**Background**

Workshops that finish quartz ware grind and polish pots by hand, in wet abrasive dust. They want one machine from a catalogue that grinds a pot on a fixture, then picks it up and takes it to a polishing belt. The product is a six-axis industrial arm on a pedestal, with a grinding spindle and a pot gripper.

**Goals**

- Carry 50 kg at the tool flange, tooling included.
- Reach 1,700 mm from the main vertical axis to the wrist centre while grinding 900 mm above the floor.
- Serve stations over 300° around the pedestal, and tilt the tool 110° either way.
- Make a loaded quarter turn in 1.5 s.
- Withstand 300 N sideways on the disc, with the spindle upright and the gripper empty.
- Hold quartz pots 195 ± 2 mm across, 100 mm deep and about 1 kg, without chipping them.
- Change grinding tools without hands.
- Keep its position data for two years switched off, and stand still when power fails.
- Let a fitter exchange the wrist on site without dismantling the rest of the upper arm.

**Constraints**

- 200 machines a year.
- At most 650 kg with pedestal and tooling.
- Floor space within a 900 mm circle; twelve existing 24 mm anchor positions on a 750 mm circle.
- Tool flange to ISO 9409-1-100-6-M8; grinding discs 125 mm with 22.23 mm bore.
- Three-phase 400 V, 7 kW mean draw; air at 6 bar. The control cabinet stands apart.
- IP54, in quartz dust and splashes.
- The three axes that carry the arm need mechanical end stops that hold the loaded arm at full speed.
- The maker has machining, grinding, sheet-metal, welding, printing, painting and assembly shops. It buys from forges, foundries, moulders, extruders, gear makers and component catalogues.

---

### What loads the arm

Two cases govern. Lifting puts 50 kg about 0.39 m ahead of the wrist centre. Grinding puts 300 N on a disc 460 mm below the wrist, with 33 kg of tooling and an empty gripper.

I take link lengths of 835 mm and 910 mm, with a 200 mm elbow offset and the shoulder 150 mm ahead of axis 1. Reach is 150 + 835 + √(910² + 200²) = 1,917 mm.

The shoulder stands 576 mm above the foot. On the floor the arm would reach 1,729 mm at grinding height, only 29 mm over target. A 506 mm pedestal raises that to 1,893 mm.

### Where the weight goes

| Choice | Taken | Rejected, and why |
|---|---|---|
| Wrist motors | Behind the elbow, driving three concentric shafts | At the wrist: 16.5 kg there adds about 150 N m to axis 3, and 110 mm motors don't fit a 94 mm forearm |
| Lower arm | Carried from one side by the reducer's bearings | Fork: a second cheek and bearing, bored in line |
| Tools | Spindle and gripper square to each other on one bracket | Swapping them at the flange: power and air couplings open in quartz dust |
| End of axis 1 | Sliding frame between crush tubes | Rigid post: 1.9 kJ over 5 mm is 380 kN |

With 33 kg of tooling, 17 kg of payload is left, of which a pot needs 1 kg. A quarter turn of axis 6 exchanges one tool for the other.

### Torque, axis by axis

Stretched level, axis 2 carries 9.81 × (50×2.16 + 15×1.87 + 13×1.5 + 65×0.85 + 55×0.42) = 2,300 N m, using estimated link masses. This is below the drive's rating, so I fit no balancer.

| Axis | Steady need, N m | Motor × ratio × efficiency, N m | Reducer, N m |
|---|---|---|---|
| 1 | 700, grinding | 19 × 140.4 × 0.85 = 2,270 | 1,960 |
| 2 | 2,300, lifting | 19 × 171 × 0.85 = 2,760 | 2,940 |
| 3 | 900 | 9.5 × 141 × 0.85 = 1,140 | 1,200 |
| 4 | 290, grinding | 4 × 112.8 × 0.8 = 360 | 400 |
| 5 | 290, grinding | 4 × 131.6 × 0.75 = 395 | 412 |
| 6 | 145, grinding | 4 × 82.9 × 0.7 = 232 | 245 |

The static tilting moment on reducer 4 is about 650 N m against 1,660. Reducers 5 and 6 see under 350 and 250 N m against 1,660 and 780. The bearings of the three large reducers still need a test under swing loads.

The lower arm is a 208 × 92 mm box with 10 mm walls. At axis 2's 5,600 N m peak, in-plane bending is 5.6×10⁶ / 0.22×10⁶ = 25 MPa. Four M20 bolts on a 385 mm square hold the foot; with the arm over a corner, the same moment puts 5,600 / (√2 × 0.385) = 10.3 kN on the bolt opposite.

### Driving a slim wrist

Three shafts run inside one another from the elbow. The outer one drives the roll reducer. The other two slide in splines at the wrist, so the aluminium arm can grow when warm. Mitre gears turn both drives sideways, and three spur gears under a side cover carry axis 6 past the tilt joint.

Each spur mesh has 0.12 mm of backlash. The three in axis 6 add up to (0.12/52 + 2 × 0.12/30) / 51 rad, or 0.7 arcmin at the flange, before the mitres.

### Stopping a loaded arm

A pin under the turret meets a tooth at 185 mm radius. Both are 14 mm wide, so the pin touches the tooth's inner edge, at 172.5 mm, at about 175.4° each way. There the drive's peak gives 4,900 / 0.1725 = 28.4 kN, or 161 MPa in a 25 × 2.5 mm tube, which stays whole. In a crash I estimate folding at 45 kN over 46 mm, or 2.1 kJ. The arm brings 1.9 kJ and the motor's rotor, 5.5 kg and 97 mm thick, another 0.5 kJ at 3,860 rpm, which is too much even with the drive cut. If the drive pushes on, it adds 1.3 kJ more.

Axes 2 and 3 have only polyurethane buffers, 24 and 16 mm thick. A full-speed run-on of axis 2 carries about 1.3 kJ, which is 54 kN even if the buffer went flat; that is the arm alone, and the rotor adds 0.65 kJ at 4,275 rpm. They suit set-up speed only.

### Holding quartz, driving the disc

Four sleeved pins cradle the pot. With 300 N a jaw, each presses with 224 N; at a wet friction of 0.1 they hold 89 N against the pot's 10 N. A worn hose would let that force go, so a double pilot-operated check valve on the gripper's ports shuts the air in.

The spindle has an air-released taper. Its 7 N m gives 112 N of cutting force at the disc's rim; the 300 N is what the arm must withstand. Released tools need a place to hang, so a rack of bought forks for ISO 30 holders has to come with the machine, bolted up at the grinding station; it isn't in the model yet.

### Materials and processes at 200 a year

| Pieces | Material | Process and what it asks |
|---|---|---|
| Base, turret | Ductile iron | Sand casting: 3 mm stock on machined faces, draft or printed cores |
| Lower arm, elbow, forearm, wrist castings | A356-T6 | Cored sand casting; saves mass where it moves |
| Pedestal | S355 | Laser-cut plates and sawn tube, welded; top faced afterwards |
| Shafts, pins, tool flange | 42CrMo4 | Turning; bearing seats ground |
| Guards, brackets, box | S235, DC01 | Laser and folding, 2 to 6 mm |
| Tool plates, jaws | 6061-T6 | Milling |
| Spur gears | 16MnCr5 | Bought hardened and ground |

Motors, reducers, bearings, seals, mitre gears, spindle and gripper are bought.

### Cables that turn with the arm

The trunk makes one loose turn inside the base and rises through axis 1, 1,030 mm in all. A 684 mm loop passes the shoulder. At the tool, loops of 430 and 750 mm serve axes 5 and 6; the path from clip to clip past the disc is at least 875 mm, so neither loop reaches it. A junction board in the rear box keeps the encoders' turn counters alive from a lithium cell.

### Building and reaching it again

Turret, reducer and base go together first, then motor 1, axis 2 and the lower arm. The wrist is built on a bench, joins the elbow, and receives its shafts from the rear. Tools and harnesses follow, and the arm is bolted to its pedestal from below.

For service, a hatch under the forearm exposes the wrist's eight screws, and the wrist slides off its splines.

### Check against the brief

| Target | Verdict |
|---|---|
| 50 kg | Steady drive torque met on every axis; large reducer bearings to be tested |
| 1,700 mm reach | Met: 1,893 mm at grinding height |
| 300° and ±110° | 350° met; the controller holds tilt to ±112°, as the disc can meet the forearm past about 117°; with axis 4 at 90° it can still meet the elbow's left bracket at about 106°, so ±110° is missed there; its clearance to the elbow's other brackets is to be tested |
| Quarter turn in 1.5 s | To be tested: about 0.8 s at 4,900 N m and 460 kg m² |
| 300 N on the disc | Drive torque met; spindle, tool holder and stiffness to be tested |
| Pots | Weight met: 89 N against 10 N; stroke met: ±2 mm moves each jaw 1.5 mm, of 3 mm inward and 13 mm outward; chipping and hold against the belt to be tested |
| Tool change | Air release provided; the rack must be added before release, and the change tested with it |
| Position for two years | Met on capacity: 8.5 Ah / 0.3 mA = 3.2 years |
| Standing still without power | Brakes on all six motors; to be tested |
| Wrist exchange | Provided for by the hatch; room for the tool beside the shafts to be tested |
| 650 kg | Met by estimate: 565 kg |
| Floor, flange and disc interfaces | Floor space met: floor flange 816 mm of 900 mm; tool flange met: six M8 on 100 mm; disc met: 22.18 mm spigot in 22.23 mm; anchors open: the twelve holes on 750 mm are 24 mm, and if the buyer has 24 mm studs they must grow to 26 mm |
| 400 V, 6 bar, cabinet apart | Met: 400 V motors, spindle on a 380 V inverter, gripper rated at 6 bar, all fed from the cabinet through the rear box |
| 7 kW mean | To be tested; fast moves must not coincide with full cutting power |
| IP54 | To be tested |
| Full-speed stops | Missed on all three axes |

Three other weak spots remain. The elbow casting's web sees an estimated ±60 to 70 MPa in a full swing, where sand-cast A356-T6 endures only about ±60, and needs a fatigue test. The turret's front rib is also highly stressed. The tool harness flexes hard at the ends of axes 5 and 6, so it is a wear part; a flex test has to set its exchange interval before release.

The model that follows has none of these changes yet, and all four hold up its release:

1. Give axes 2 and 3 crush tubes for a full-speed run-on, and axis 1 stronger ones. Their stroke, which may cost travel, has to be worked out for arm, rotor and drive together.
2. Thicken the elbow's web and the turret's rib, and work out both stresses anew; axis 2 carries the elbow's extra mass.
3. Move the elbow's left bracket with its cables out of the disc's way. Their new place has to be worked out for every turn of axes 4 and 5.
4. Add the rack for released tools, and place its forks where the arm can reach them.

design.py (build123d, millimetres) builds the pieces and their assembly, and ends with product, the parts list, where each made piece names the folder of its shop programs. Its other words: bodies: what moves as one, the first standing still; joins: how the copies of a body hold; joints: a tree, each at 0 in the pose drawn; stops: copies that meet at the end of a range; couples: gears, screws, belts and cables; order: each copy with the way it comes from, and how far; show: about six seconds of the product at work; stands: false if it is held, hung or bolted down; mounted: what a wall, door or bench holds; yearly: how many are made in a year; spec: the ratings, loads, sizes and flows of such a product; drives: what moves each axis; tools: tool points with their payload; harnesses: wires and cables with their ends, holds and runs, cut to length; tolerances: datums, sizes and fits that matter, by piece. Part 1 of 5:

FILE: design.py
"""Six-axis 50 kg arm on a pedestal, with a grinding spindle and a pot gripper. The arm points along -Y."""
import math
from functools import cache
from typing import NamedTuple

from build123d import *


X, Y, Z, ORIGIN = Vector(1, 0, 0), Vector(0, 1, 0), Vector(0, 0, 1), Vector(0, 0, 0)
CUT = Mode.SUBTRACT
PITCH = {3: 0.5, 4: 0.7, 5: 0.8, 6: 1, 8: 1.25, 10: 1.5, 12: 1.75, 16: 2, 20: 2.5}
CLEARANCE = {3: 3.4, 4: 4.5, 5: 5.5, 6: 6.6, 8: 9, 10: 11, 12: 13.5, 16: 17.5, 20: 22}
HEAD = {3: 5.5, 4: 7, 5: 8.5, 6: 10, 8: 13, 10: 16, 12: 18, 16: 24}
HEX_KEY = {3: 2.5, 4: 3, 5: 4, 6: 5, 8: 6, 10: 8, 12: 10, 16: 14}
STOCK, DRAFT, LEAD_IN, EDGE_BREAK, PLAY, SEAL_GRIP = 3, 1.5, 0.5, 0.3, 0.04, 0.06
GRIP, SLIP, BOND = 0.01, 0.01, 0.02  # ball bearings are of clearance C3; one ring is pressed, and the other slides or is set in retaining compound
DOWEL_SLOT, DOWEL_SLOT_PLAY = 2, 0.02  # a dowel's slot is so much longer and wider than the dowel
DOWEL_POSITION, PILOT_POSITION = 0.02, 0.025  # the zones in which dowel holes without a slot, and a turned pilot beside them, are held
SLOPE = math.tan(math.radians(DRAFT))


def plane(at, way, across=None):
    """A plane through at that looks along way; its x is the product's X, or Y if it looks along X."""
    return Plane(origin=Vector(at), z_dir=way, x_dir=across or (Y if abs(way.X) > 0.9 else X))


def polar(radius, angle):
    return radius * math.cos(math.radians(angle)), radius * math.sin(math.radians(angle))


def circle_of(count, d, start=0):
    return [polar(d / 2, start + 360 * k / count) for k in range(count)]


def grid_of(xs, ys):
    return [(x, y) for x in xs for y in ys]


class Seat(NamedTuple):
    """A machined round face or bore: its floor lies on the plane, and it is open over rise."""
    on: Plane
    d: float
    rise: float
    mouth: float = 0  # a fit: the height of its chamfered mouth
    boss: float = 0  # diameter of a spigot that is left standing
    length: float = 0  # a slot: between its centres, along the plane's x


class Pad(NamedTuple):
    """A machined flat on the plane, between two corners."""
    on: Plane
    low: tuple
    high: tuple
    rise: float


class Groove(NamedTuple):
    """The groove of a thin O-ring in a joint face; path is its middle line on the plane."""
    on: Plane
    path: Wire


class Holes(NamedTuple):
    """Holes that enter at the plane. kind: "tap" (size is the thread), "clear" (for that thread), "ream" or "drill"."""
    on: Plane
    spots: list
    kind: str
    size: float
    depth: float
    through: bool = False
    sunk: float = 0  # depth of the counterbore
    washer: bool = False  # the counterbore takes a washer
    fine: float = 0  # the pitch of a fine thread

    def pitch(self):
        return self.fine or PITCH[self.size]

    def places(self, lift=0):
        return [self.on.location * Pos(x, y, lift - self.sunk) for x, y in self.spots]

    def threads(self):
        return [thread(False, self.size, p.position, p.position - self.on.z_dir * self.depth, self.fine) for p in self.places()]


def thread(male, d, start, end, fine=0):
    return {"male": male, "d": d, "pitch": fine or PITCH[d], "from": list(Vector(start)), "to": list(Vector(end))}


def grease_port(at, way, wall):
    """For a DIN 906 taper plug M10 x 1."""
    return Holes(plane(at, way), [(0, 0)], "tap", 10, wall, True, fine=1)


def grease_way(at, way, length, size=10, fine=1, through=True):
    """A long drilled way, and the thread of the DIN 906 plug in its mouth."""
    on = plane(at, way)
    return [Holes(on, [(0, 0)], "drill", size - fine, length, through), Holes(on, [(0, 0)], "tap", size, 14, fine=fine)]


def zero_hole(on, spot, d, depth, through=False):
    """One of a pair across an axis: a gauge pin enters both when the axis stands at zero"""
    return Holes(on, [spot], "ream", d, depth, through)


def dowel_seats(on, spots, d, depth):
    """A reamed hole for the first of two dowels, and for the second a slot that points at it and takes up the error in their distance"""
    hole, slot = (on.from_local_coords(spot) for spot in spots)
    return [Holes(on, spots[:1], "ream", d, depth), Seat(Plane(slot, slot - hole, on.z_dir).offset(-depth), d + DOWEL_SLOT_PLAY, depth, length=DOWEL_SLOT)]


class SnapRing(NamedTuple):
    """A narrow ring without lugs (type SW on a shaft, SB in a bore), which touches only one ring of a thin bearing."""
    groove: float
    rim: float
    thickness: float

    def width(self):
        return self.thickness + 0.1


class Splines(NamedTuple):
    """Involute splines; they have the full 20 degree teeth of a gear hob"""
    teeth: int
    module: float
    length: float
    neck: float
    cone: float  # length of the 20 degree lead-in from the neck, for the lips that the shaft passes


class Servo(NamedTuple):
    square: float
    flange: float
    length: float
    cap_d: float
    cap: float
    pilot: float
    bolt_circle: float
    bolt: int
    shaft_d: float
    shaft: float
    collar: float
    key: int
    end_screw: int
    encoder_reach: float
    power_side: float

    def spots(self):
        return circle_of(4, self.bolt_circle, 45)

    def sockets(self):
        """The mouths of the power socket and of the encoder's."""
        if not self.encoder_reach:
            return [plane((x, 0, self.length + self.cap + 12), Z) for x in (18, -18)]
        return [plane((self.power_side, self.square / 2 + 30, self.length - 30), Y), plane((0, self.encoder_reach, self.length + self.cap - 16), Y)]


class Reducer(NamedTuple):
    """A cycloidal reducer. z runs from the face that its case is bolted on toward the output."""
    flange_d: float
    flange: float
    spigot_d: float
    spigot: float
    carrier_d: float
    output: float
    case_spots: tuple
    case_bolt: int
    case_sunk: float
    carrier_spots: tuple
    carrier_bolt: int
    input_d: float


# ---- Axes
SEAT_HEIGHT, SHOULDER_HEIGHT, SHOULDER_OFFSET = 506, 576, 150
LOWER_ARM, ELBOW_OFFSET, FOREARM, FLANGE_OFFSET, SPINDLE_OFFSET = 835, 200, 910, 230, 168
TURRET_HEIGHT = 266
AT_BASE = Z * SEAT_HEIGHT
AT_TURRET = AT_BASE + Z * TURRET_HEIGHT
AT_SHOULDER = AT_BASE + Vector(0, -SHOULDER_OFFSET, SHOULDER_HEIGHT)
AT_ELBOW = AT_SHOULDER + Z * LOWER_ARM
AT_WRIST = AT_ELBOW + Vector(0, -FOREARM, ELBOW_OFFSET)
AT_FLANGE = AT_WRIST - Y * FLANGE_OFFSET
AT_TOOL = AT_FLANGE - Y * SPINDLE_OFFSET

# ---- Bought drives
LARGE = Servo(180, 45, 237, 102, 64, 114.3, 200, 12, 35, 79, 42, 10, 8, 78, 25)
MEDIUM = Servo(130, 18, 170, 80, 50, 110, 145, 8, 22, 58, 18, 6, 6, 64, 25)
SMALL = Servo(110, 18, 125, 76, 42, 95, 130, 8, 19, 56, 22, 6, 6, 86, -25)
ROLL_SERVO = SMALL._replace(encoder_reach=0)  # its sockets look to the rear
MOTOR_PILOT = 3
REDUCER_1 = Reducer(332, 68, 280, 18, 250, 75, tuple(circle_of(12, 306, 15)), 12, 20, tuple(circle_of(8, 195, 22.5)), 16, 112)
REDUCER_2 = Reducer(294, 18, 236, 44, 200, 50, tuple(circle_of(12, 264, 15)), 12, 0, tuple(circle_of(12, 156, 15)), 12, 52)
REDUCER_3 = Reducer(222, 16, 176, 38, 150, 36, tuple(circle_of(12, 200, 15)), 8, 0, tuple(circle_of(12, 116, 15)), 10, 38)
REDUCER_4 = Reducer(158, 14, 128, 60, 114, 22, tuple(circle_of(16, 143, 11.25)), 6, 7, tuple(circle_of(8, 96, 22.5)), 8, 56)
TILT_REDUCER = Reducer(159, 12, 126, 23, 108, 31, tuple(circle_of(12, 145, 15)), 6, 0, tuple(circle_of(10, 88, 18)), 8, 18)
WRIST_REDUCER = Reducer(133, 12, 105, 23, 88, 31, tuple(circle_of(8, 121, 22.5)), 5, 0, tuple(circle_of(8, 76, 22.5)), 6, 18)
SOLID_REDUCERS = (TILT_REDUCER, WRIST_REDUCER)
RATIO_1, RATIO_2, RATIO_3, RATIO_4, TILT_RATIO, WRIST_RATIO = 36, 171, 141, 35, 81, 51
KEYS = {4: (4, 2.5, 1.8), 6: (6, 3.5, 2.8), 10: (8, 5, 3.3)}  # DIN 6885 by width: height, depth in the shaft, in the hub
CORD, GROOVE_DEPTH, GROOVE_WIDTH = 2, 1.6, 2.8  # O-rings
THIN_CORD, THIN_DEPTH, THIN_WIDTH = 1.5, 1.2, 2  # those of motor plate, wrist and gear cover
SW_25, SW_40, SB_37, SB_52 = SnapRing(24.2, 27.7, 1.2), SnapRing(39, 43.6, 1.5), SnapRing(38.2, 33.6, 1.5), SnapRing(53.2, 48.6, 1.5)

# ---- Gears
# The spur gears reach 16.5 m/s. They are bought, case-hardened and then ground on flanks and bore to ISO 1328 grade 5
MODULE, BACKLASH, MESH_SHIM = 2, 0.06, 0.5  # the backlash comes off each gear: 0.12 a mesh, which bears 0.16 of error in the centres
CENTRE_TEETH, SWING_PINION_TEETH, ROLL_TEETH, ROLL_PINION_TEETH, WHEEL_TEETH, PINION_TEETH, CROSS_TEETH = 117, 30, 58, 18, 52, 32, 30
WRIST_STAGES = [(ROLL_TEETH, ROLL_PINION_TEETH), (WHEEL_TEETH, PINION_TEETH), (WHEEL_TEETH, PINION_TEETH)]  # axes 4, 5 and 6
LARGE_MITRE_TEETH, SMALL_MITRE_TEETH = 32, 18
MITRE_BORE, MITRE_FLATS, MITRE_LENGTH, SMALL_MITRE_BACK, LARGE_MITRE_BACK, MITRE_WASHER = 10, 8, 24, 38, 55, 2
MITRE_FLAT_PLAY = 0.12  # the round seat centres a mitre, and retaining compound fills the gap at its flats
MIDDLE_SPLINES, INNER_SPLINES, SPLINE_PLAY, HOB_RUN_OUT = Splines(28, 0.8, 22, 20, 7), Splines(21, 0.5, 22, 9, 4), 0.02, 12

# ---- Pedestal
PLATE, FLOOR_D, TOP_D, TUBE_D, ANCHOR_CIRCLE, ANCHOR_D = 12, 816, 624, 480, 750, 24
TUBE_WALL, PEDESTAL_VENT, FOOT_WASHER = 10, 360, 8
TUBE_LENGTH, FLOOR_SPOTS = SEAT_HEIGHT - 2 * PLATE, circle_of(12, ANCHOR_CIRCLE)

# ---- Base; origin in the middle of its seat
FOOT, FOOT_HALF, FOOT_WAIST, FOOT_SQUARE, BASE_HEIGHT, DRUM_R = 28, 237, 220, 385, 195, 201
BASE_CEILING, BASE_WALL, NECK_FACE, NECK_MIDDLE = 171, 10, 242, 96
NECK_WINDOW = (130, 96)
FOOT_SPOTS = grid_of((-FOOT_SQUARE / 2, FOOT_SQUARE / 2), (-FOOT_SQUARE / 2, FOOT_SQUARE / 2))
DOWEL_SPOTS = circle_of(2, 420, 45)
NECK_SPOTS = grid_of((-82, 82), (-58, 58))
CABLE_TUBE_D, CABLE_TUBE_BORE, CABLE_TUBE_LENGTH, CABLE_TUBE_FLANGE, CABLE_TUBE_GROOVE = 70, 60, 214, 6, 12
FOOT_HOLES = Holes(plane(Z * FOOT, Z), FOOT_SPOTS, "tap", 20, FOOT, True, 2)
STOP_RADIUS, STOP_PIN_D, STOP_PIN_DEPTH, STOP_PIN_REACH, STOP_TOOTH, STOP_WIDTH, STOP_PLAY = 185, 32, 30, 14, 14, 25, 0.5
CRUSH_D, CRUSH_WALL, CRUSH_LENGTH, CRUSH_SEAT, ANCHOR_NOSE, ANCHOR_STEP, ANCHOR_HEIGHT = 25, 2.5, 77, 5, 40, 7, 38
STOP_SEAT = plane((0, STOP_RADIUS, BASE_HEIGHT - 9), Z)
ANCHOR_SEAT, ANCHOR_SPOTS = plane((0, STOP_RADIUS, BASE_HEIGHT), Z), [(-48, 38), (48, 38)]
FITTED_D, FITTED_LENGTH, FITTED_THREAD = 20, 50, 22  # ISO 7379 shoulder screws, which also dowel the anchor
BASE_STOP_HOLES = [Holes(ANCHOR_SEAT, ANCHOR_SPOTS, "ream", FITTED_D, FITTED_LENGTH - ANCHOR_HEIGHT + 1),
                   Holes(ANCHOR_SEAT, ANCHOR_SPOTS, "tap", 16, FITTED_LENGTH - ANCHOR_HEIGHT + FITTED_THREAD + 3)]
SWING_ZERO_SPOT = (-86, 156)
BASE_FLOOR_D, BASE_FLOOR_HOLES = 378, Holes(plane(Z * 8, -Z), circle_of(4, 360), "tap", 5, 11)  # the floor shuts the cable loop into the base
COLLAR_D, COLLAR = 70, 6
BASE_GREASE_WAY = grease_way((-193, 0, BASE_CEILING + 10), -X, 149, 14, 1.5, False)  # it drains reducer 1 from below
BASE_SUMP = Holes(plane(Z * (TURRET_HEIGHT - REDUCER_1.output), Z), [(-47, 0)], "drill", 8, 9, True)
BASE_CARRIER_HOLES = Holes(plane(Z * BASE_CEILING, -Z), REDUCER_1.carrier_spots, "clear", 16, 20, True)
BASE_TUBE_HOLES = Holes(plane(Z * BASE_CEILING, -Z), circle_of(4, 92, 45), "tap", 6, 12)
BASE_DOWELS = Holes(plane(ORIGIN, -Z, Y), DOWEL_SPOTS, "ream", 12, 16)
BASE_DRAINS = Holes(plane(Z * BASE_HEIGHT, Z), circle_of(4, 296, 45), "drill", 8, 24, True)
BASE_BOX_HOLES = Holes(plane((0, NECK_FACE, NECK_MIDDLE), Y), NECK_SPOTS, "tap", 6, 14)
EARTH_HOLE = BASE_BOX_HOLES._replace(spots=[(-82, 0)])
BASE_UNDER = [Seat(plane(ORIGIN, -Z), 630, 10), Seat(plane(Z * BASE_CEILING, -Z), 236, 10),
              Seat(plane(Z * (BASE_CEILING + 21), -Z), CABLE_TUBE_D, 26, mouth=21), Seat(BASE_FLOOR_HOLES.on, BASE_FLOOR_D + 2, 6),
              BASE_CARRIER_HOLES, BASE_TUBE_HOLES, *dowel_seats(BASE_DOWELS.on, DOWEL_SPOTS, BASE_DOWELS.size, BASE_DOWELS.depth), BASE_FLOOR_HOLES]
STOP_PADS = [Pad(ANCHOR_SEAT, (-120, -15), (120, 72), 10), Pad(STOP_SEAT, (-120, -STOP_WIDTH / 2 - STOP_PLAY), (120, STOP_WIDTH / 2 + STOP_PLAY), 17)]
BASE_TOP = [Seat(BASE_SUMP.on, REDUCER_1.carrier_d, 14, mouth=4), *BASE_STOP_HOLES, zero_hole(plane(Z * BASE_HEIGHT, Z), SWING_ZERO_SPOT, 8, 10), BASE_SUMP]

# ---- Base box; origin in the middle of the base's neck
BOX_WIDTH, BOX_DEPTH, BOX_LOW, BOX_HIGH, BOX_SHEET = 262, 134, -90, 103, 2
BOX_REAR = plane((0, BOX_DEPTH + BOX_SHEET, (BOX_LOW + BOX_HIGH) / 2), Y)
LID_HALF, OPENING_HALF, LID_SPOTS = (126, 92), (102, 70), grid_of((-114, 0, 114), (-81, 81))
GASKET, LID_GAP, LID_POST_D = 6, 4, 7.1  # the posts hold the foam squeezed by a third
GLAND_D, GLAND_HEIGHT, GLAND_LENGTH = 50, 10, 34
BOARD_SIZE, BOARD_THICKNESS, BOARD_SPOTS = (96, 70), 1.6, grid_of((-43, 43), (-30, 30))
BOX_RIGHT = plane((BOX_WIDTH / 2 - BOX_SHEET, 66, 0), -X, -Y)
BOX_LEFT = plane((-BOX_WIDTH / 2, 66, 0), -X, -Y)
BOARD_HEIGHT, BATTERY_HEIGHT, STANDOFF = 40, -52, 8
SOCKET_HEIGHTS, SOCKET_PITCHES = (62, 4), (103, 83)  # heavy-duty housings of size 16 B for power and 10 B for signals
SOCKET_GASKET, SOCKET_GAP = 1.2, 1  # free and squeezed
SOCKET_SPOTS = [spot for z, pitch in zip(SOCKET_HEIGHTS, SOCKET_PITCHES) for spot in grid_of((-pitch / 2, pitch / 2), (z - 16, z + 16))]
SPINDLE_INLET, AIR_INLETS, BACK_SHELL = (-28, -54), grid_of((4, 30), (-42, -68)), 38

# ---- Stops of axes 2 and 3. Each is met within 1 degree past the controller's limit; its buffer takes a run-on at set-up speed, or a slipping brake
SHOULDER_RANGE, ELBOW_RANGE, OVERRUN = (-142, 64), (-73, 165), 1
SHOULDER_BUFFER, ELBOW_BUFFER = (50, 40, 24), (30, 50, 16)
BUFFER_PLATE = 3  # the buffers of axis 3 have no room to be spun on a stud, and a screw clamps each by its steel plate
FRONT_BUFFER = plane((-60, -32, 223), -Y)  # its seat on the lower arm, in line with the stop on the turret


def spoke(x, radius, angle, sense=1):
    """A plane through axis 2 or 3, turned rearward from upright by the angle; it looks on in that sense."""
    z, y = polar(1, angle)
    return plane((x, radius * y, radius * z), Vector(0, z, -y) * sense)


DOG_X, DOG_R, DOG_ANGLE = -120, 178, 78  # the rear stop of axis 2
ARM_DOG, REAR_BUFFER = spoke(DOG_X, DOG_R, DOG_ANGLE), spoke(DOG_X, DOG_R, DOG_ANGLE + SHOULDER_RANGE[1] + OVERRUN, -1).offset(-SHOULDER_BUFFER[2])
SHOULDER_ZERO_SPOT = tuple(spoke(DOG_X, DOG_R - 4, DOG_ANGLE).offset(-20).origin)[1:]
ELBOW_DOG_X, ELBOW_DOG_R, ELBOW_DOG_ANGLE = -149, 166, -30  # both stops of axis 3
ELBOW_STOPS = [plane((ELBOW_DOG_X + 10, -136, -82), Z, Y), spoke(ELBOW_DOG_X, ELBOW_DOG_R, ELBOW_DOG_ANGLE + ELBOW_RANGE[1] + OVERRUN, -1)]
ELBOW_ZERO_SPOT, ROLL_ZERO_SPOT, TILT_ZERO_SPOT = polar(126, -20), polar(86, 225), (0, -90)

# ---- Turret; origin on axis 1, in its underside
SKIRT_R, SKIRT, DECK_R, DECK, DOME_R, DOME, COLUMN = 222, 31, 188, 53, 135, 106, 123
DISC_R, DISC_LEFT, DISC_RIGHT, MOTOR_2_TURN = 156, -70, 4, 20
LUG_REACH, LUG_Y, LUG_WIDTH = 225, 102, 42
GEAR_ROOM_R, GEAR_ROOM, SEAL_SEAT, SEAL_TOP, MOTOR_1_BEARING = 124, 78, 102, 110, 66
WELL_R, WELL_DEPTH, DIMPLE_R, DIMPLE_DEPTH = 36, 88, 13, 8  # under motor 1
CENTRE_GEAR_FOOT, CENTRE_GEAR_RIM, CENTRE_GEAR_WIDTH, CENTRE_JOURNAL = 34, 12, 18, 80 + GRIP
SHOULDER = AT_SHOULDER - AT_TURRET
MOTOR_1 = plane((*polar(MODULE * (CENTRE_TEETH + SWING_PINION_TEETH) / 2, MOTOR_1_BEARING), COLUMN), Z)
MOTOR_2 = plane(SHOULDER + X * DISC_RIGHT, X, Vector(0, *polar(1, 180 + MOTOR_2_TURN)))
CASE_1, CASE_2 = plane(ORIGIN, -Z), plane(SHOULDER + X * DISC_LEFT, -X)
TURRET_CASE_1_HOLES = Holes(CASE_1, REDUCER_1.case_spots, "tap", 12, 25)
TURRET_CASE_2_HOLES = Holes(CASE_2, REDUCER_2.case_spots, "tap", 12, 25)
MOTOR_1_HOLES, MOTOR_2_HOLES = Holes(MOTOR_1, LARGE.spots(), "tap", 12, 18), Holes(MOTOR_2, LARGE.spots(), "tap", 12, 18)
LUG_HOLES = Holes(plane(Z * DECK, Z), grid_of((-205, -180, 180, 205), (LUG_Y,)), "clear", 6, DECK, True)
COLUMN_HALF = 92
TURRET_CLIP_HOLES = [Holes(plane((-27.5, -52, 134), Y), [(0, 0)], "tap", 6, 16, True),
                     Holes(plane(MOTOR_1.origin + Vector(-30, COLUMN_HALF, STOCK), Vector(0, *polar(1, DRAFT)), Vector(0, *polar(1, 90 + DRAFT))), [(-27, 0)], "tap", 6, 14)]
TURRET_BUFFER_HOLE = Holes(plane(SHOULDER + REAR_BUFFER.origin, REAR_BUFFER.z_dir), [(0, 0)], "tap", 8, 16)
STOP_PIN_SEAT = Seat(plane((0, -STOP_RADIUS, STOP_PIN_DEPTH), -Z), STOP_PIN_D, STOP_PIN_DEPTH, mouth=STOP_PIN_DEPTH)
CABLE_TUBE_HOLES = Holes(plane(ORIGIN, -Z), BASE_TUBE_HOLES.spots, "clear", 6, CABLE_TUBE_FLANGE, True)
SHOULDER_GREASE_WAY = grease_way(SHOULDER + Vector(-17, *polar(DISC_R, 30)), Vector(0, *polar(1, 30)), 78)  # it opens behind the reducer
TURRET_PLUGS = [grease_port((-82, 56, DOME), Z, 18), grease_port((-DOME_R, 0, 68), -X, 12), SHOULDER_GREASE_WAY[1]]
TURRET_UNDER = [Seat(CASE_1, 344, 10), Seat(CASE_1.offset(-20), REDUCER_1.spigot_d, 20, mouth=20),
                Seat(CASE_1.offset(-GEAR_ROOM - 10.5), 100 + SLIP, 12, mouth=10.5), Seat(CASE_1.offset(-SEAL_SEAT), 90, 14, mouth=13.5), TURRET_CASE_1_HOLES,
                STOP_PIN_SEAT, zero_hole(plane(SWING_ZERO_SPOT, -Z), (0, 0), 8, DECK, True)]
TURRET_TOP = [Pad(MOTOR_1, (-105, -105), (105, 105), 10), Seat(MOTOR_1.offset(-4), LARGE.pilot, 4, mouth=4), MOTOR_1_HOLES]
TURRET_LEFT = [Seat(CASE_2, 304, 10), Seat(CASE_2.offset(-46), REDUCER_2.spigot_d, 46, mouth=46), TURRET_CASE_2_HOLES,
               zero_hole(plane(CASE_2.origin + Vector(0, *SHOULDER_ZERO_SPOT), -X), (0, 0), 8, 12)]
TURRET_RIGHT = [Seat(MOTOR_2, 250, 10), Seat(MOTOR_2.offset(-4), LARGE.pilot, 4, mouth=4), MOTOR_2_HOLES]

# ---- Lower arm; origin on axis 2
ARM_WALL, HUB_R, TOP_HUB_R, ARM_FACE, ARM_TOP_FACE = 10, 152, 135, -92, -98
ARM_LOW_SIDE, ARM_HIGH_SIDE = -226, -253
# along the arm: height, then outer side, inner side, half width, outer and inner corner radius
ARM_ROWS = [(0, -225, -94, 149, 30, 12), (50, -225, -94, 143, 30, 18), (100, -225, -94, 136, 31, 24), (150, -225, -94, 125, 33, 30),
            (200, -225, -94, 113, 36, 36), (250, -225, -94, 106, 38, 38), (300, -225, -103, 104, 38, 38), (350, -230, -121, 104, 38, 38),
            (400, -243, -139, 104, 38, 38), (450, -252, -156, 104, 38, 38), (500, -252, -160, 104, 38, 38), (550, -252, -160, 104, 38, 38),
            (600, -252, -160, 104, 38, 38), (650, -252, -160, 104, 38, 38), (700, -252, -160, 106, 38, 38), (750, -252, -160, 109, 38, 38),
            (795, -252, -160, 111, 38, 38), (LOWER_ARM, -252, -160, 112, 38, 38)]
LOW_RECESS, HIGH_RECESS, LOW_WEB, HIGH_WEB = 192, 156, -143, -133  # bolt recesses and their floors
GUARD_HEIGHTS, GUARD_BOLTS, ARM_CLIP_HEIGHTS = (178, 452, 562), 48, (470, 590)
GUARD_PADS = (-230, -257, -257)
ARM_LOW_HOLES = Holes(plane(X * (LOW_WEB - 2), -X), REDUCER_2.carrier_spots, "clear", 12, 28, True, 2, washer=True)
ARM_HIGH_HOLES = Holes(plane((HIGH_WEB - 2, 0, LOWER_ARM), -X), REDUCER_3.carrier_spots, "clear", 10, 30, True, 2, washer=True)
GUARD_HOLES = [Holes(plane((x, 0, z), -X), [(-GUARD_BOLTS, 0), (GUARD_BOLTS, 0)], "tap", 6, 16, True) for x, z in zip(GUARD_PADS, GUARD_HEIGHTS)]
ARM_CLIP_HOLES = [Holes(plane((x, 0, z), -X), [(24.5, 0)], "tap", 6, 16, True) for x, z in zip(GUARD_PADS[1:], ARM_CLIP_HEIGHTS)]
ARM_PLUGS = [grease_port((x, 0, z), -X, 28) for x, z in ((LOW_WEB, 0), (HIGH_WEB, LOWER_ARM))]
ARM_BUFFER_HOLE = Holes(FRONT_BUFFER, [(0, 0)], "tap", 8, 16)
ELBOW_BUFFER_HOLES = [Holes(plane(Z * LOWER_ARM + stop.offset(-ELBOW_BUFFER[2]).origin, stop.z_dir, stop.x_dir), [(0, 0)], "tap", 8, 16) for stop in ELBOW_STOPS]
ARM_ZERO_HOLES = [zero_hole(plane(X * (DOG_X + 25), X), SHOULDER_ZERO_SPOT, 8, 50, True), zero_hole(plane((ARM_TOP_FACE, 0, LOWER_ARM), X), ELBOW_ZERO_SPOT, 8, 14, True)]
ARM_INNER = [Seat(plane(X * ARM_FACE, X), 312, 60), Seat(plane(X * -103, X), 288, 11),
             Seat(plane(X * (DISC_LEFT - REDUCER_2.output), X), REDUCER_2.carrier_d, 17, mouth=17),
             Seat(plane((ARM_TOP_FACE, 0, LOWER_ARM), X), 280, 66), Seat(plane((-108, 0, LOWER_ARM), X), REDUCER_3.carrier_d, 10, mouth=10)]
ARM_OUTER = [ARM_LOW_HOLES, ARM_HIGH_HOLES]

# ---- Elbow housing; origin on axis 3
ELBOW_FACE, MOTOR_3_FACE, NOSE_FACE, REAR_FACE, MOTOR_PLATE, RING_R, POST_TOP = -72, 15, -322, -65, 15, 113, 371
BEARING_WALL, ROOM_R, LOBES = -140, 66, (30, 38, 38)
FOREARM_AXIS = Z * ELBOW_OFFSET
CASE_3, CASE_4 = plane(X * ELBOW_FACE, -X), plane(FOREARM_AXIS + Y * NOSE_FACE, -Y)
MOTOR_3 = plane(X * MOTOR_3_FACE, X, -Z)
REAR = plane(FOREARM_AXIS + Y * REAR_FACE, Y)
WRIST_MOTOR_BEARINGS = (180, -45, 45)  # of the motors of axes 4, 5 and 6 on the rear face
WRIST_MOTOR_TURNS = (180, 90, -90)
WRIST_MOTOR_SPOTS = [polar(MODULE * sum(stage) / 2, a) for stage, a in zip(WRIST_STAGES, WRIST_MOTOR_BEARINGS)]
PLATE_SPOTS, PLATE_DOWEL_SPOTS = [polar(76, a) for a in (0, 90, -90, 127, -127)], [polar(76, -108), (90, 0)]  # the dowels are reamed in one set-up with the bearing's bore
WHEEL_WIDTH, WHEEL_6_DEPTH, WHEEL_5_DEPTH, WHEEL_4_DEPTH, ROLL_BEARING_DEPTH = 14, 7, 28, 47, 77  # under the rear face
HOOK_TILT, HOOK_SHEET = 30, 5
HOOK = Plane(origin=(-120, -321, 164), x_dir=Vector(0, *polar(1, HOOK_TILT)), z_dir=Vector(0, *polar(1, HOOK_TILT + 90)))
ELBOW_CASE_3_HOLES, ELBOW_CASE_4_HOLES = Holes(CASE_3, REDUCER_3.case_spots, "tap", 8, 17), Holes(CASE_4, REDUCER_4.case_spots, "tap", 6, 16)
MOTOR_3_HOLES = Holes(MOTOR_3, MEDIUM.spots(), "tap", 8, 20)
ELBOW_PLATE_HOLES, ELBOW_DOWELS = Holes(REAR, PLATE_SPOTS, "tap", 6, 15), Holes(REAR, PLATE_DOWEL_SPOTS, "ream", 6, 10)
DRIVER_HOLES = Holes(plane(FOREARM_AXIS + Y * BEARING_WALL, Y), REDUCER_4.carrier_spots, "drill", 15, 14, True)
GREASE_WAYS = Holes(plane(FOREARM_AXIS + Y * BEARING_WALL, Y), circle_of(4, 104), "drill", 7, 14, True)
KEEPER_HOLES = Holes(REAR.offset(-ROLL_BEARING_DEPTH), circle_of(4, 62, 45), "tap", 6, 14 + REAR_FACE - BEARING_WALL - ROLL_BEARING_DEPTH, True)
POST_HOLES = Holes(plane(Z * POST_TOP, Z), grid_of((-69, -51, 51, 69), (-178, -86)), "tap", 5, 12)
SIDE_HOLES = Holes(plane(X * 122, X), [(-121, 130), (-121, 228), (-83, 130), (-83, 228)], "tap", 5, 12)
SIDE_TOP_HOLES = Holes(plane(X * 122, X), [(-121, 252), (-90, 252)], "tap", 5, 12)
SHELF_HOLES = Holes(plane(Z * 296, Z), [(-96, -150), (-96, -100)], "tap", 6, 12)
ELBOW_CLIP_HOLE = Holes(plane((-28, *polar(107, 35)), Vector(0, *polar(1, 35)), Vector(0, *polar(1, -55))), [(0, 0)], "tap", 6, 12)
HOOK_SPOTS = [(158, 22), (200, 52)]
HOOK_HOLES = Holes(Plane(HOOK.origin, HOOK.x_dir, -X), HOOK_SPOTS, "tap", 6, 14)
ELBOW_PLUGS = [grease_port((0, -112, ELBOW_OFFSET + 104), Z, 39), grease_port((0, -250, ELBOW_OFFSET - 101.5), -Z, 16), grease_port((-22, 0, -104), -Z, 34)]
ELBOW_LEFT = [Seat(CASE_3, 232, 10), Seat(CASE_3.offset(-40), REDUCER_3.spigot_d, 40, mouth=40), ELBOW_CASE_3_HOLES,
              zero_hole(plane((ELBOW_FACE + 1, *ELBOW_ZERO_SPOT), -X), (0, 0), 8, 19, True)]
ELBOW_RIGHT = [Pad(MOTOR_3, (-72, -72), (90, 90), 10), Seat(MOTOR_3.offset(-4), MEDIUM.pilot, 4, mouth=4), MOTOR_3_HOLES]
ELBOW_FRONT = [Seat(CASE_4, 196, 10), Seat(CASE_4.offset(-42), REDUCER_4.spigot_d, 42, mouth=42), ELBOW_CASE_4_HOLES, zero_hole(CASE_4, ROLL_ZERO_SPOT, 6, 10)]
ELBOW_REAR = [Pad(REAR, (-140, -135), (135, 87), 10), Pad(REAR, (0, 40), (135, 118), 10), Seat(KEEPER_HOLES.on, 78, 5),
              Seat(KEEPER_HOLES.on.offset(-7), 52 + SLIP, 7, mouth=7), Seat(REAR.offset(-91), 48, 8)]
ELBOW_REAR_HOLES = [ELBOW_PLATE_HOLES, ELBOW_DOWELS, DRIVER_HOLES, KEEPER_HOLES]

# ---- Motor plate; origin on axis 4, in the face that lies on the housing
MOTOR_PLATE_OUTLINE = [(116, 116, 14), (2, 116, 10), (2, 86, 12), (-42, 86, 14), (-68, 57, 14), (-131, 57, 10), (-131, -57, 10),
                       (-68, -57, 14), (-42, -86, 14), (2, -86, 12), (2, -116, 10), (116, -116, 14)]
END_FLOAT = 0.5  # of the inner shaft, each way; the arm outgrows it by 0.3 when warm
PLATE_BACK = plane(Z * MOTOR_PLATE, Z)
PLATE_HOLES = Holes(PLATE_BACK, PLATE_SPOTS, "clear", 6, MOTOR_PLATE, True, 7)
WRIST_MOTOR_HOLES = Holes(PLATE_BACK, [(x + u, y + v) for x, y in WRIST_MOTOR_SPOTS for u, v in SMALL.spots()], "tap", 8, MOTOR_PLATE, True)
PLATE_OUTER = [*(Seat(plane((x, y, MOTOR_PLATE - 4), Z), SMALL.pilot, 4, mouth=4) for x, y in WRIST_MOTOR_SPOTS),
               *(Seat(plane((x, y, -0.5), Z), 72, 12) for x, y in WRIST_MOTOR_SPOTS), PLATE_HOLES, WRIST_MOTOR_HOLES]
PLATE_INNER = [Seat(plane(Z * (6 + END_FLOAT), -Z), 24 + SLIP, 6 + END_FLOAT, mouth=6 + END_FLOAT), Seat(plane(Z * 10, -Z), 20, 4),
               *dowel_seats(plane(ORIGIN, -Z), [(x, -y) for x, y in PLATE_DOWEL_SPOTS], 6, 8)]

# ---- Forearm; origin on axis 4, in its rear face; z runs toward the wrist
FOREARM_D, FOREARM_BORE, NECK_LENGTH, FOREARM_GAP, SADDLES = 94, 78, 95, 2, (212, 386)
FOREARM_LENGTH = FOREARM + NOSE_FACE - REDUCER_4.flange - FOREARM_GAP - NECK_LENGTH
FOREARM_RECESS, FOREARM_END_WALL, WRIST_SPIGOT = REDUCER_4.output - REDUCER_4.flange - FOREARM_GAP, 16, 10
SEAL_PLATE_D, SEAL_PLATE, SEAL_PLATE_LAND, SCREW_SEAT_D, SCREW_SEAT, SCREW_SEAT_STOCK = 82, 12, 4, 81, 12, 2
WRIST_CIRCLE = circle_of(10, 64, 90)  # the dowels take top and bottom, so that no screw lies behind the shafts as seen from the hatch
WRIST_SPOTS, WRIST_DOWEL_SPOTS = WRIST_CIRCLE[1:5] + WRIST_CIRCLE[6:], WRIST_CIRCLE[::5]
# A bit ratchet reaches the wrist's screws through a hatch in the underside; the wrist then slides off its splines with its grease in it
HATCH, HATCH_HALF, HATCH_COVER_HALF, HATCH_SHEET, HATCH_LAND = plane((0, -46, FOREARM_LENGTH - 52), -Y, Z), (30, 27), (45, 33), 3, 3
HATCH_HOLES = Holes(HATCH, grid_of((-39, 39), (-26, 26)), "tap", 4, 9)
FOREARM_HOLES = Holes(plane(Z * FOREARM_RECESS, -Z), REDUCER_4.carrier_spots, "tap", 8, 21)
FOREARM_CLIP_HOLES = [Holes(plane((-58, 0, z), -X, -Y), [(0, 0)], "tap", 6, 12) for z in (150, SADDLES[1])]
FOREARM_WRIST_HOLES = Holes(plane(Z * FOREARM_LENGTH, Z), WRIST_SPOTS, "clear", 6, FOREARM_END_WALL, True)
FOREARM_DOWELS = Holes(FOREARM_WRIST_HOLES.on, WRIST_DOWEL_SPOTS, "ream", 6, 8)

# ---- Wrist; origin at the wrist centre
BODY_FACE, BODY_R, BARREL_R, BARREL_END, TRUNNION_D, TRUNNION_END = -82, 84, 51, 47, 50, 64
TRUNNION_CORE = 44
CASE_INSIDE, CASE_FACE, CASE_R, COVER_TOP, CHEEK_FACE, CHEEK_OUTSIDE, CHEEK_R = 49, 77, 48, 106, -84, -135, 97
NOSE_R, NOSE_BACK, NOSE_FRONT = 79, -118, -185
CROSS_DISTANCE = 2 * MODULE * CROSS_TEETH
AXLE_PILOT_D, AXLE_PILOT, AXLE_GRIP = 16, 12, 0.035  # of the idler
CROSS_BEARINGS, CROSS_GEAR, CROSS_WIDTH, NECK_BEARINGS = (SMALL_MITRE_BACK, 52), 66, 10, (45, 66)
MITRE_BEARINGS, MITRE_SEAL, INNER_MITRE_END, NECK_MITRE_END, NECK_RINGS = (29, 45), 58, 61, 85, NECK_BEARINGS[1] + 7
CASE_5, CASE_6 = plane(X * BODY_FACE, -X), plane(Y * NOSE_FRONT, -Y)
COVER_SPOTS = [(41.5, 0), (-CROSS_DISTANCE - 41.5, 0), *grid_of((-55, -115), (-41.5, 41.5))]
CHEEK_SPOTS, CHEEK_DOWEL_SPOTS = grid_of((-116, -149), (-35, 35)), [(-133, -36), (-133, 36)]


def cross_bore(y):
    """Seat of a cross shaft's two bearings, with its lip and its DIN 472 groove."""
    return [Seat(plane((CROSS_BEARINGS[0], y, 0), X), 28 - GRIP, 30, mouth=TRUNNION_END - CROSS_BEARINGS[0]), Seat(plane((30, y, 0), X), 24, 8),
            Seat(plane((CROSS_BEARINGS[1] + 8, y, 0), X), 29.4, 1.3)]


BODY_CASE_HOLES, NOSE_CASE_HOLES = Holes(CASE_5, TILT_REDUCER.case_spots, "tap", 6, 15), Holes(CASE_6, WRIST_REDUCER.case_spots, "tap", 5, 16)
BODY_NECK_HOLES = Holes(plane(Y * NECK_LENGTH, Y), WRIST_SPOTS, "tap", 6, 16)
BODY_DOWELS = Holes(BODY_NECK_HOLES.on, WRIST_DOWEL_SPOTS, "ream", 6, 10)
NECK_RING = 77
NECK_GROOVE = Groove(BODY_NECK_HOLES.on, Wire.make_circle((NECK_RING + THIN_CORD) / 2))
BODY_PLUGS, NOSE_DRAIN = [grease_port(X * 24 + way * BARREL_R, way, 10) for way in (-Y, -Z)], grease_port((0, -107, -44), -Z, 10)
NOSE_WAY = grease_way((CHEEK_FACE, -CROSS_DISTANCE, 0), -X, 50, 18, 1.5)  # it lets in a mitre gear's screw with its washer
NOSE_COVER_HOLES = Holes(plane(X * CASE_FACE, X), COVER_SPOTS, "tap", 5, 13)
NOSE_CHEEK_HOLES, NOSE_DOWELS = Holes(plane(X * CHEEK_FACE, -X), CHEEK_SPOTS, "tap", 10, 21), Holes(plane(X * CHEEK_FACE, -X), CHEEK_DOWEL_SPOTS, "ream", 6, 10)
BODY_LEFT = [Seat(CASE_5, 210, 10), Seat(CASE_5.offset(-25), TILT_REDUCER.spigot_d, 25, mouth=25), BODY_CASE_HOLES,
             zero_hole(plane((BODY_FACE, *TILT_ZERO_SPOT), -X), (0, 0), 6, 14, True)]
BODY_RIGHT = [Seat(plane(X * TRUNNION_END, X), 70, 10), Seat(plane(X * BARREL_END, X), 110, 20, boss=TRUNNION_CORE - PLAY), *cross_bore(0)]
BODY_REAR = [Seat(plane(Y * NECK_LENGTH, Y), 110, 10), Seat(plane(Y * NECK_BEARINGS[0], Y), 52 + SLIP, 50, mouth=50), Seat(plane(Y * 32, Y), 48, 13),
             Seat(plane(Y * NECK_RINGS, Y), SB_52.groove, SB_52.width()), BODY_NECK_HOLES, BODY_DOWELS, NECK_GROOVE]
NOSE_AHEAD = [Seat(CASE_6, 170, 10), Seat(CASE_6.offset(-25), WRIST_REDUCER.spigot_d, 25, mouth=25), NOSE_CASE_HOLES]
NOSE_RIGHT = [Pad(plane(X * CASE_FACE, X), (-200, -70), (70, 70), 10), Seat(plane((TRUNNION_END, -CROSS_DISTANCE / 2, 0), X), 70, 14, length=CROSS_DISTANCE),
              Seat(plane(X * (TRUNNION_END - 7.5), X), 65 + SLIP, 7.5, mouth=7.5), Seat(plane(X * 51, X), 62, 5.5, mouth=5.5), Seat(plane(X * (CASE_INSIDE - 1), X), 54, 3),
              *cross_bore(-CROSS_DISTANCE), Seat(plane((TRUNNION_END - AXLE_PILOT, -CROSS_DISTANCE / 2, 0), X), AXLE_PILOT_D, AXLE_PILOT, mouth=AXLE_PILOT), NOSE_COVER_HOLES]
NOSE_LEFT = [Pad(plane(X * CHEEK_FACE, -X), (-195, -70), (-85, 70), 10), *NOSE_WAY, NOSE_CHEEK_HOLES, NOSE_DOWELS]
CHEEK_CARRIER_HOLES = Holes(plane(X * CHEEK_OUTSIDE, -X), TILT_REDUCER.carrier_spots, "clear", 8, 22, True, 10, washer=True)
CHEEK_ARM_HOLES = Holes(plane(X * -116, -X), CHEEK_SPOTS, "clear", 10, 32, True, 13, washer=True)
CHEEK_CLIP_HOLE = Holes(plane((CHEEK_OUTSIDE, -132, 0), -X, Z), [(0, 0)], "tap", 6, 12)
CHEEK_INNER = [Pad(plane(X * CHEEK_FACE, X), (-195, -115), (115, 115), 10), Seat(plane(X * -105, X), TILT_REDUCER.flange_d + 5, 21),
               Seat(plane(X * (BODY_FACE - TILT_REDUCER.output), X), TILT_REDUCER.carrier_d, 8, mouth=8), *dowel_seats(plane(X * CHEEK_FACE, X), CHEEK_DOWEL_SPOTS, 6, 8),
               zero_hole(plane(X * CHEEK_FACE, X), TILT_ZERO_SPOT, 6, 8)]
CHEEK_OUTER = [CHEEK_CARRIER_HOLES, CHEEK_ARM_HOLES]
COVER_HOLES = Holes(plane(X * COVER_TOP, X), COVER_SPOTS, "clear", 5, COVER_TOP - CASE_FACE, True, 20)
COVER_SCALLOPS = [Seat(plane((COVER_TOP - COVER_HOLES.sunk, y, math.copysign(CASE_R - 1, z)), X), 22, 16) for y, z in COVER_SPOTS if z]
COVER_INNER = [Pad(plane(X * CASE_FACE, -X), (-190, -70), (70, 70), 10)]
RING_D, RING_LENGTH, FLANGE_D, FLANGE_LENGTH = 140, 22, 125, 22
RING_HOLES = Holes(plane(Z * RING_LENGTH, Z), WRIST_REDUCER.case_spots, "clear", 5, 10, True, 5.5)
RING_ZERO_HOLE, FLANGE_ZERO_HOLE = (zero_hole(plane((0, -d / 2, z), -Y), (0, 0), 6, 6) for d, z in ((RING_D, 17), (FLANGE_D, -7)))  # for a gauge with two pins
TOOL_SPOTS, TOOL_DOWEL_SPOT, TOOL_PILOT = circle_of(6, 100), [(0, 50)], 63  # ISO 9409-1-100-6-M8
FLANGE_CARRIER_HOLES = Holes(plane(ORIGIN, Z), WRIST_REDUCER.carrier_spots, "clear", 6, 14, True, 6.5)
FLANGE_TOOL_HOLES = [Holes(plane(ORIGIN, Z), TOOL_SPOTS, "tap", 8, FLANGE_LENGTH, True), Holes(plane(ORIGIN, Z), TOOL_DOWEL_SPOT, "ream", 8, 10)]

# ---- Drive shafts
ROLL_SHAFT_D, ROLL_STUB, ROLL_SHAFT_BORE, ROLL_SHAFT_LENGTH = 40, 39, 28, 198
MIDDLE_D, MIDDLE_BORE, MIDDLE_FRONT, INNER_D, INNER_FRONT = 25, 15, INNER_MITRE_END + 2, 12, INNER_MITRE_END - INNER_SPLINES.length
MIDDLE_JOURNAL, INNER_JOURNAL, CROSS_JOURNAL, MITRE_JOURNAL = MIDDLE_D + GRIP, INNER_D + GRIP, INNER_D - SLIP, 20 + GRIP
MIDDLE_BEARING_DEPTH, NEEDLE_D, NEEDLE_WIDTH, NEEDLE_DEPTH = 4, 16, 14, 66
REAR_FROM_WRIST = FOREARM + REAR_FACE
MIDDLE_LENGTH, INNER_LENGTH = REAR_FROM_WRIST - WHEEL_5_DEPTH + 5 - MIDDLE_FRONT, REAR_FROM_WRIST + 8 - INNER_FRONT


def keyseat(d, width, middle, length):
    return Seat(plane((d / 2 - KEYS[width][1], 0, middle), X, Z), width, 6, length=length - width)


ROLL_WEB_D, ROLL_WEB, ROLL_WEB_GRIP = 84, WHEEL_WIDTH + 3, 0.05
ROLL_KEYSEATS = [keyseat(ROLL_STUB, 6, ROLL_SHAFT_LENGTH - 17, 25), keyseat(ROLL_WEB_D, 6, WHEEL_WIDTH / 2, 12)]
ROLL_WEB_HOLES = Holes(plane(ORIGIN, -Z), KEEPER_HOLES.spots, "drill", 15, ROLL_WEB, True)
MIDDLE_KEYSEATS = [keyseat(MIDDLE_D, 4, MIDDLE_LENGTH - 14, 14)]
INNER_KEYSEATS = [keyseat(INNER_D, 4, INNER_LENGTH - 20, 14)]

# ---- Tooling; origin where axis 6 meets the spindle's axis
SPACER_LENGTH, SPACER_D, BACK_PLATE, SIDE_PLATE, BRACKET_HALF, GRIPPER_SEAT = 59, 118, 20, 15, 86, 106
SPINDLE_FOOT = SPINDLE_OFFSET - SPACER_LENGTH - BACK_PLATE
SPINDLE_TOP, COWL_FOOT, BODY_FOOT, SPINDLE_NOSE, HOLDER_END, DISC_SEAT = 305, 202, -113, -227, -375, -460
SPINDLE_D, DISC_D, DISC_BORE, DISC_HUB, DISC_SPIGOT, DISC_FLANGE = 152, 125, 22.23, 2.5, 2, 5

SPINDLE_SPOTS, CORNER_SPOTS = grid_of((-52, 52), (-66, 66)), [(GRIPPER_SEAT - SIDE_PLATE / 2, z) for z in (-60, 0, 60)]
GRIPPER_SPOTS, GRIPPER_DOWEL_SPOTS = grid_of((-25, 25), (-45, 45)), [(0, -45), (0, 45)]
SPINDLE_DOWEL_SPOTS, CORNER_DOWEL_SPOTS = [(0, -72), (0, 72)], [(CORNER_SPOTS[0][0], z) for z in (-42, 42)]
BACK_OUTLINE = [(GRIPPER_SEAT, -78, 3), (GRIPPER_SEAT, 78, 3), (50, 78, 40), (0, 90, 80), (-78, 74, 20), (-78, -74, 20), (0, -90, 80), (50, -78, 40)]
SIDE_OUTLINE = [(SPINDLE_FOOT, -BRACKET_HALF), (SPINDLE_FOOT, BRACKET_HALF), (-22, BRACKET_HALF), (-42, 66), (-42, -66), (-22, -BRACKET_HALF)]
BACK_TOOL_HOLES = Holes(plane(Z * BACK_PLATE, Z), TOOL_SPOTS, "clear", 8, BACK_PLATE, True, 12)
BACK_CLIP_HOLE = Holes(plane((-78, 20, BACK_PLATE / 2), -X), [(0, 0)], "tap", 6, 12)
BACK_HOLES = [BACK_TOOL_HOLES, Holes(BACK_TOOL_HOLES.on, SPINDLE_SPOTS, "clear", 8, BACK_PLATE, True), Holes(BACK_TOOL_HOLES.on, CORNER_SPOTS, "clear", 6, BACK_PLATE, True),
              Holes(BACK_TOOL_HOLES.on, TOOL_DOWEL_SPOT, "ream", 8, BACK_PLATE, True), *dowel_seats(BACK_TOOL_HOLES.on, CORNER_DOWEL_SPOTS, 6, 8),
              *dowel_seats(BACK_TOOL_HOLES.on, SPINDLE_DOWEL_SPOTS, 8, 12)]
SIDE_GRIPPER_HOLES = Holes(plane(ORIGIN, -Z), GRIPPER_SPOTS, "clear", 8, SIDE_PLATE, True, 8.5)
SIDE_EDGE_HOLES = Holes(plane((SPINDLE_FOOT, 0, SIDE_PLATE / 2), X), [(z, 0) for _, z in CORNER_SPOTS], "tap", 6, 18)
SIDE_EDGE_DOWELS = Holes(SIDE_EDGE_HOLES.on, [(z, 0) for _, z in CORNER_DOWEL_SPOTS], "ream", 6, 10)
SIDE_GRIPPER_DOWELS = dowel_seats(plane(Z * SIDE_PLATE, Z), GRIPPER_DOWEL_SPOTS, 6, 10)
SPACER_HOLES = [Holes(plane(Z * SPACER_LENGTH, Z), TOOL_SPOTS, "clear", 8, SPACER_LENGTH, True), Holes(plane(Z * SPACER_LENGTH, Z), TOOL_DOWEL_SPOT, "ream", 8, SPACER_LENGTH, True)]
GRIPPER_HEIGHT, SLIDE_TOP, JAW_REACH, BAR_THICKNESS, BAR_HALF, JAW_OPEN, JAW_SHUT = 64, 66, 44, 14, 90, 13, -3
POT_D, POT_DEPTH, POT_WALL, PIN_D, SLEEVE_D, PIN_LENGTH, PIN_SPREAD = 195, 100, 5, 10, 13, 91, 77
PIN_STUD, PIN_COLLAR, PIN_FLATS = 13, 5, 11
PIN_HEIGHT = math.sqrt(((POT_D + SLEEVE_D) / 2 - 0.2) ** 2 - PIN_SPREAD ** 2)  # the sleeves give 0.2 on the pot
JAW_HOLES = Holes(plane(Z * 12, Z), [(0, 30), (0, 48)], "clear", 6, 12, True, 6.5)
JAW_DOWELS = Holes(JAW_HOLES.on, [(-6.5, 39), (6.5, 39)], "ream", 4, 12, True)
BAR_BACK, JAW_LIP = 15, 6
JAW_LEDGE = Seat(plane((0, PIN_HEIGHT + BAR_BACK - 11.5, JAW_REACH), Z), 23, BAR_THICKNESS, length=56)
JAW_LIP_HOLE = Holes(plane((0, PIN_HEIGHT + BAR_BACK + JAW_LIP, JAW_REACH + BAR_THICKNESS / 2), Y), [(0, 0)], "clear", 5, JAW_LIP, True)
BAR_LIP_HOLE = Holes(plane((0, BAR_BACK, BAR_THICKNESS / 2), Y), [(0, 0)], "tap", 5, 11)
JAW_BAR_HOLES = Holes(plane(Z * JAW_REACH, Z), [(-9, PIN_HEIGHT + 6), (9, PIN_HEIGHT + 6)], "tap", 5, 14)
BAR_HOLES = Holes(plane(Z * BAR_THICKNESS, Z), [(-9, 6), (9, 6)], "clear", 5, BAR_THICKNESS, True, 5.5)
BAR_PIN_HOLES = Holes(plane(Z * BAR_THICKNESS, Z), [(-PIN_SPREAD, 0), (PIN_SPREAD, 0)], "tap", 8, BAR_THICKNESS, True)
ARBOR_LENGTH = HOLDER_END - DISC_SEAT
ARBOR_HOLE = Holes(plane(Z * -DISC_SPIGOT, -Z), [(0, 0)], "tap", 8, 18)
ARBOR_PILOT = 12.5  # of a screw-in tool M12
ARBOR_FLATS = [Seat(plane((8 * side, 0, ARBOR_LENGTH - 12), X * side), 14, 3, length=16) for side in (1, -1)]  # for a spanner

# ---- Cable clips and their spacers
CLIP_SIZES, CLIP_TAB, SPACER_SLEEVE = {"Trunk": 32, "Arm": 25, "Branch": 20, "Lead": 16, "Tool": 22}, 1.6, 32
LUG_SHEET = 6
# The two clips of the shoulder's loop stand far from axis 2, point along the loop, and keep it in a plane outside the lower guard
GUARD_SHEET, GUARD_CLIP_REACH, GUARD_CLIP_LEAN, SHOULDER_CLIP_LEAN = 3, 167, 25, 20
SHOULDER_CLIP = plane((-282, LUG_Y, 100), -X, Vector(0, *polar(1, 180 + SHOULDER_CLIP_LEAN)))


# ======== Features that many pieces share

def outline(points):
    """A sketch through corners (x, y) or (x, y, radius)."""
    if sum(a[0] * b[1] - a[1] * b[0] for a, b in zip(points, points[1:] + points[:1])) < 0:
        points = points[::-1]
    corners, ends, edges = [Vector(p[0], p[1]) for p in points], [], []
    for k, (p, point) in enumerate(zip(corners, points)):
        back, on = (corners[k - 1] - p).normalized(), (corners[(k + 1) % len(points)] - p).normalized()
        radius, half = sum(point[2:]), math.radians(back.get_angle(on)) / 2
        ends.append((p + back * (radius / math.tan(half)), p + on * (radius / math.tan(half))))
        if radius:
            edges.append(Edge.make_three_point_arc(ends[-1][0], p + (back + on).normalized() * (radius / math.sin(half) - radius), ends[-1][1]))
    edges += [Edge.make_line(a[1], b[0]) for a, b in zip(ends, ends[1:] + ends[:1]) if (a[1] - b[0]).length > 1e-6]
    face = Face(Wire(edges))
    return Sketch([face if face.normal_at().Z > 0 else -face])


def oblong(x0, x1, y0, y1, *radius):
    return [(x0, y0, *radius), (x1, y0, *radius), (x1, y1, *radius), (x0, y1, *radius)]


def centred(half_x, half_y, *radius):
    return oblong(-half_x, half_x, -half_y, half_y, *radius)


def slab(on, shape, low, high, edge=0, taper=0, mode=Mode.ADD):
    """Extrudes a sketch or a list of corners between two heights over a plane; edge rounds the rim at high."""
    with BuildPart(mode=Mode.PRIVATE) as part:
        extrude(on.offset(low) * (outline(shape) if isinstance(shape, list) else shape), amount=high - low, taper=taper)
        if edge:
            fillet(part.faces().sort_by(Axis(on.origin, on.z_dir * (high - low)))[-1].edges(), edge)
    add(part.part, mode=mode)


def block(x0, x1, y0, y1, z0, z1, edge=0, mode=Mode.ADD):
    with BuildPart(mode=Mode.PRIVATE) as part:
        with Locations((x0, y0, z0)):
            Box(x1 - x0, y1 - y0, z1 - z0, align=Align.MIN)
        if edge:
            fillet(part.edges(), edge)
    add(part.part, mode=mode)


def turned(profile, on=Plane.XY, mode=Mode.ADD):
    """Revolves corners (radius, height) or (radius, height, fillet) about the plane's normal."""
    revolve(Plane(on.origin, on.x_dir, -on.y_dir) * outline(profile), Axis(on.origin, on.z_dir), mode=mode)


def drum(d, low, high, on=Plane.XY, spots=((0, 0),), mode=Mode.ADD):
    with Locations(*[on.location * Pos(x, y, (low + high) / 2) for x, y in spots]):
        Cylinder(d / 2, abs(high - low), mode=mode)


def blend(part, radius):
    """Rounds the seam between the last feature and what it stands on."""
    fillet(part.edges(Select.NEW), radius)


def ring_profile(bore, d, low, high, edge=0.3):
    r0, r1 = bore / 2, d / 2
    return [(r0, low + edge), (r0 + edge, low), (r1 - edge, low), (r1, low + edge), (r1, high - edge), (r1 - edge, high), (r0 + edge, high), (r0, high - edge)]


def cutters(f):
    """What a seat, pad, groove or set of holes takes away."""
    with BuildPart(mode=Mode.PRIVATE) as cutter:
        if isinstance(f, Pad):
            slab(Plane.XY, oblong(f.low[0], f.high[0], f.low[1], f.high[1], 10), 0, f.rise)
        elif isinstance(f, Groove):
            inner, outer = sorted((f.path.offset_2d(side * THIN_WIDTH / 2) for side in (-1, 1)), key=lambda wire: wire.length)
            extrude(Face(outer, [inner]), amount=THIN_DEPTH, both=True)
        elif isinstance(f, Seat) and f.length:
            with BuildSketch():
                SlotCenterToCenter(f.length, f.d)
            extrude(amount=f.rise)
        elif isinstance(f, Seat):
            r = f.d / 2
            turned(oblong(f.boss / 2, r, 0, f.rise))
            if f.mouth:
                turned([(0, f.mouth - LEAD_IN - 1), (r - 1, f.mouth - LEAD_IN - 1), (r + LEAD_IN, f.mouth), (0, f.mouth)])
        else:
            d, floor = CLEARANCE[f.size] if f.kind == "clear" else f.size, -f.depth - f.through
            profile = [(0, 0.5), (d / 2, 0.5), (d / 2, floor), (0, floor)]
            if f.sunk:
                r = counterbore(f) / 2
                profile[1:2] = [(r, 0.5), (r, -f.sunk), (d / 2, -f.sunk)]
            if f.kind != "clear" and not f.through:
                r, floor = pilot_drill(f) / 2, -pilot_depth(f)
                profile[-2:] = [*([(d / 2, -f.depth), (r, -f.depth), (r, floor)] if f.kind == "tap" else [(d / 2, floor)]), (0, floor - (0.6 if f.kind == "drill" else 0.36) * r)]
            turned(profile)
    return [cutter.part.moved(place) for place in (f.places(f.sunk) if isinstance(f, Holes) else [f.on.location])]


def machine(*features):
    """Cuts these features into the part that is being built."""
    if features:
        add([cutter for f in features for cutter in cutters(f)], mode=CUT)


def counterbore(holes):
    return ({8: 17, 10: 21, 12: 25} if holes.washer else {5: 10, 6: 11, 8: 15, 12: 20, 20: 26})[holes.size]


def pilot_drill(holes):
    return round(holes.size, 1) - (holes.pitch() if holes.kind == "tap" else 0.15)


def pilot_depth(holes):
    return holes.depth + (2 * holes.pitch() if holes.kind == "tap" else 1)


def half_tooth(teeth, radius, module=MODULE, backlash=BACKLASH):
    """Half the angle of a 20 degree involute tooth at that radius, in degrees."""
    pitch, pressure = module * teeth / 2, math.radians(20)
    roll = math.acos(min(pitch * math.cos(pressure) / radius, 1))
    return math.degrees(math.pi / (2 * teeth) - backlash / (2 * pitch) + math.tan(pressure) - pressure - math.tan(roll) + roll)


def tip_radius(teeth, module=MODULE):
    return module * (teeth / 2 + 1)


def hob(teeth, low, high, module=MODULE, backlash=BACKLASH):
    """Cuts the tooth gaps into a blank; a tooth stands on +X."""
    pitch = module * teeth / 2
    root, tip = pitch - 1.25 * module, pitch + 1.2 * module
    start = max(root, pitch * math.cos(math.radians(20)))
    radii = (root, start, (2 * start + pitch) / 3, pitch, (pitch + tip) / 2, tip)
    with BuildSketch(mode=Mode.PRIVATE) as gap:
        with BuildLine():
            flanks = [[polar(r, side * (180 / teeth - half_tooth(teeth, r, module, backlash))) for r in radii] for side in (-1, 1)]
            for flank in flanks:
                ThreePointArc(*flank[1:4])
                ThreePointArc(*flank[3:])
                if start > root:
                    Line(*flank[:2])
            Line(flanks[0][0], flanks[1][0])
            Line(flanks[0][-1], flanks[1][-1])
        make_face()
    extrude([Pos(0, 0, low - 0.1) * Rot(0, 0, (k + 0.5) * 360 / teeth) * gap.face() for k in range(teeth)], amount=high - low + 0.2, dir=Z, mode=CUT)


def spline_socket(s, low, high):
    with BuildPart(mode=Mode.PRIVATE) as cutter:
        drum((s.teeth + 2.2) * s.module, low, high)
        hob(s.teeth, low, high, s.module, 0)
        drum((s.teeth - 2) * s.module, low, high)
    add(cutter.part, mode=CUT)
    turned([(0, high - 3 * s.module), ((s.teeth / 2 - 1.5) * s.module, high - 3 * s.module), ((s.teeth / 2 + 1.5) * s.module, high), (0, high)], mode=CUT)


def keyway(bore, width, low, high):
    block(0, bore / 2 + KEYS[width][2], -width / 2, width / 2, low, high, mode=CUT)


def flats(low, high, across=MITRE_FLATS, reach=9, play=PLAY):
    """Two flats, for a mitre gear, a spanner or a stop."""
    for side in (-1, 1):
        block(*sorted((side * (across - play) / 2, side * reach)), -reach, reach, low, high, mode=CUT)
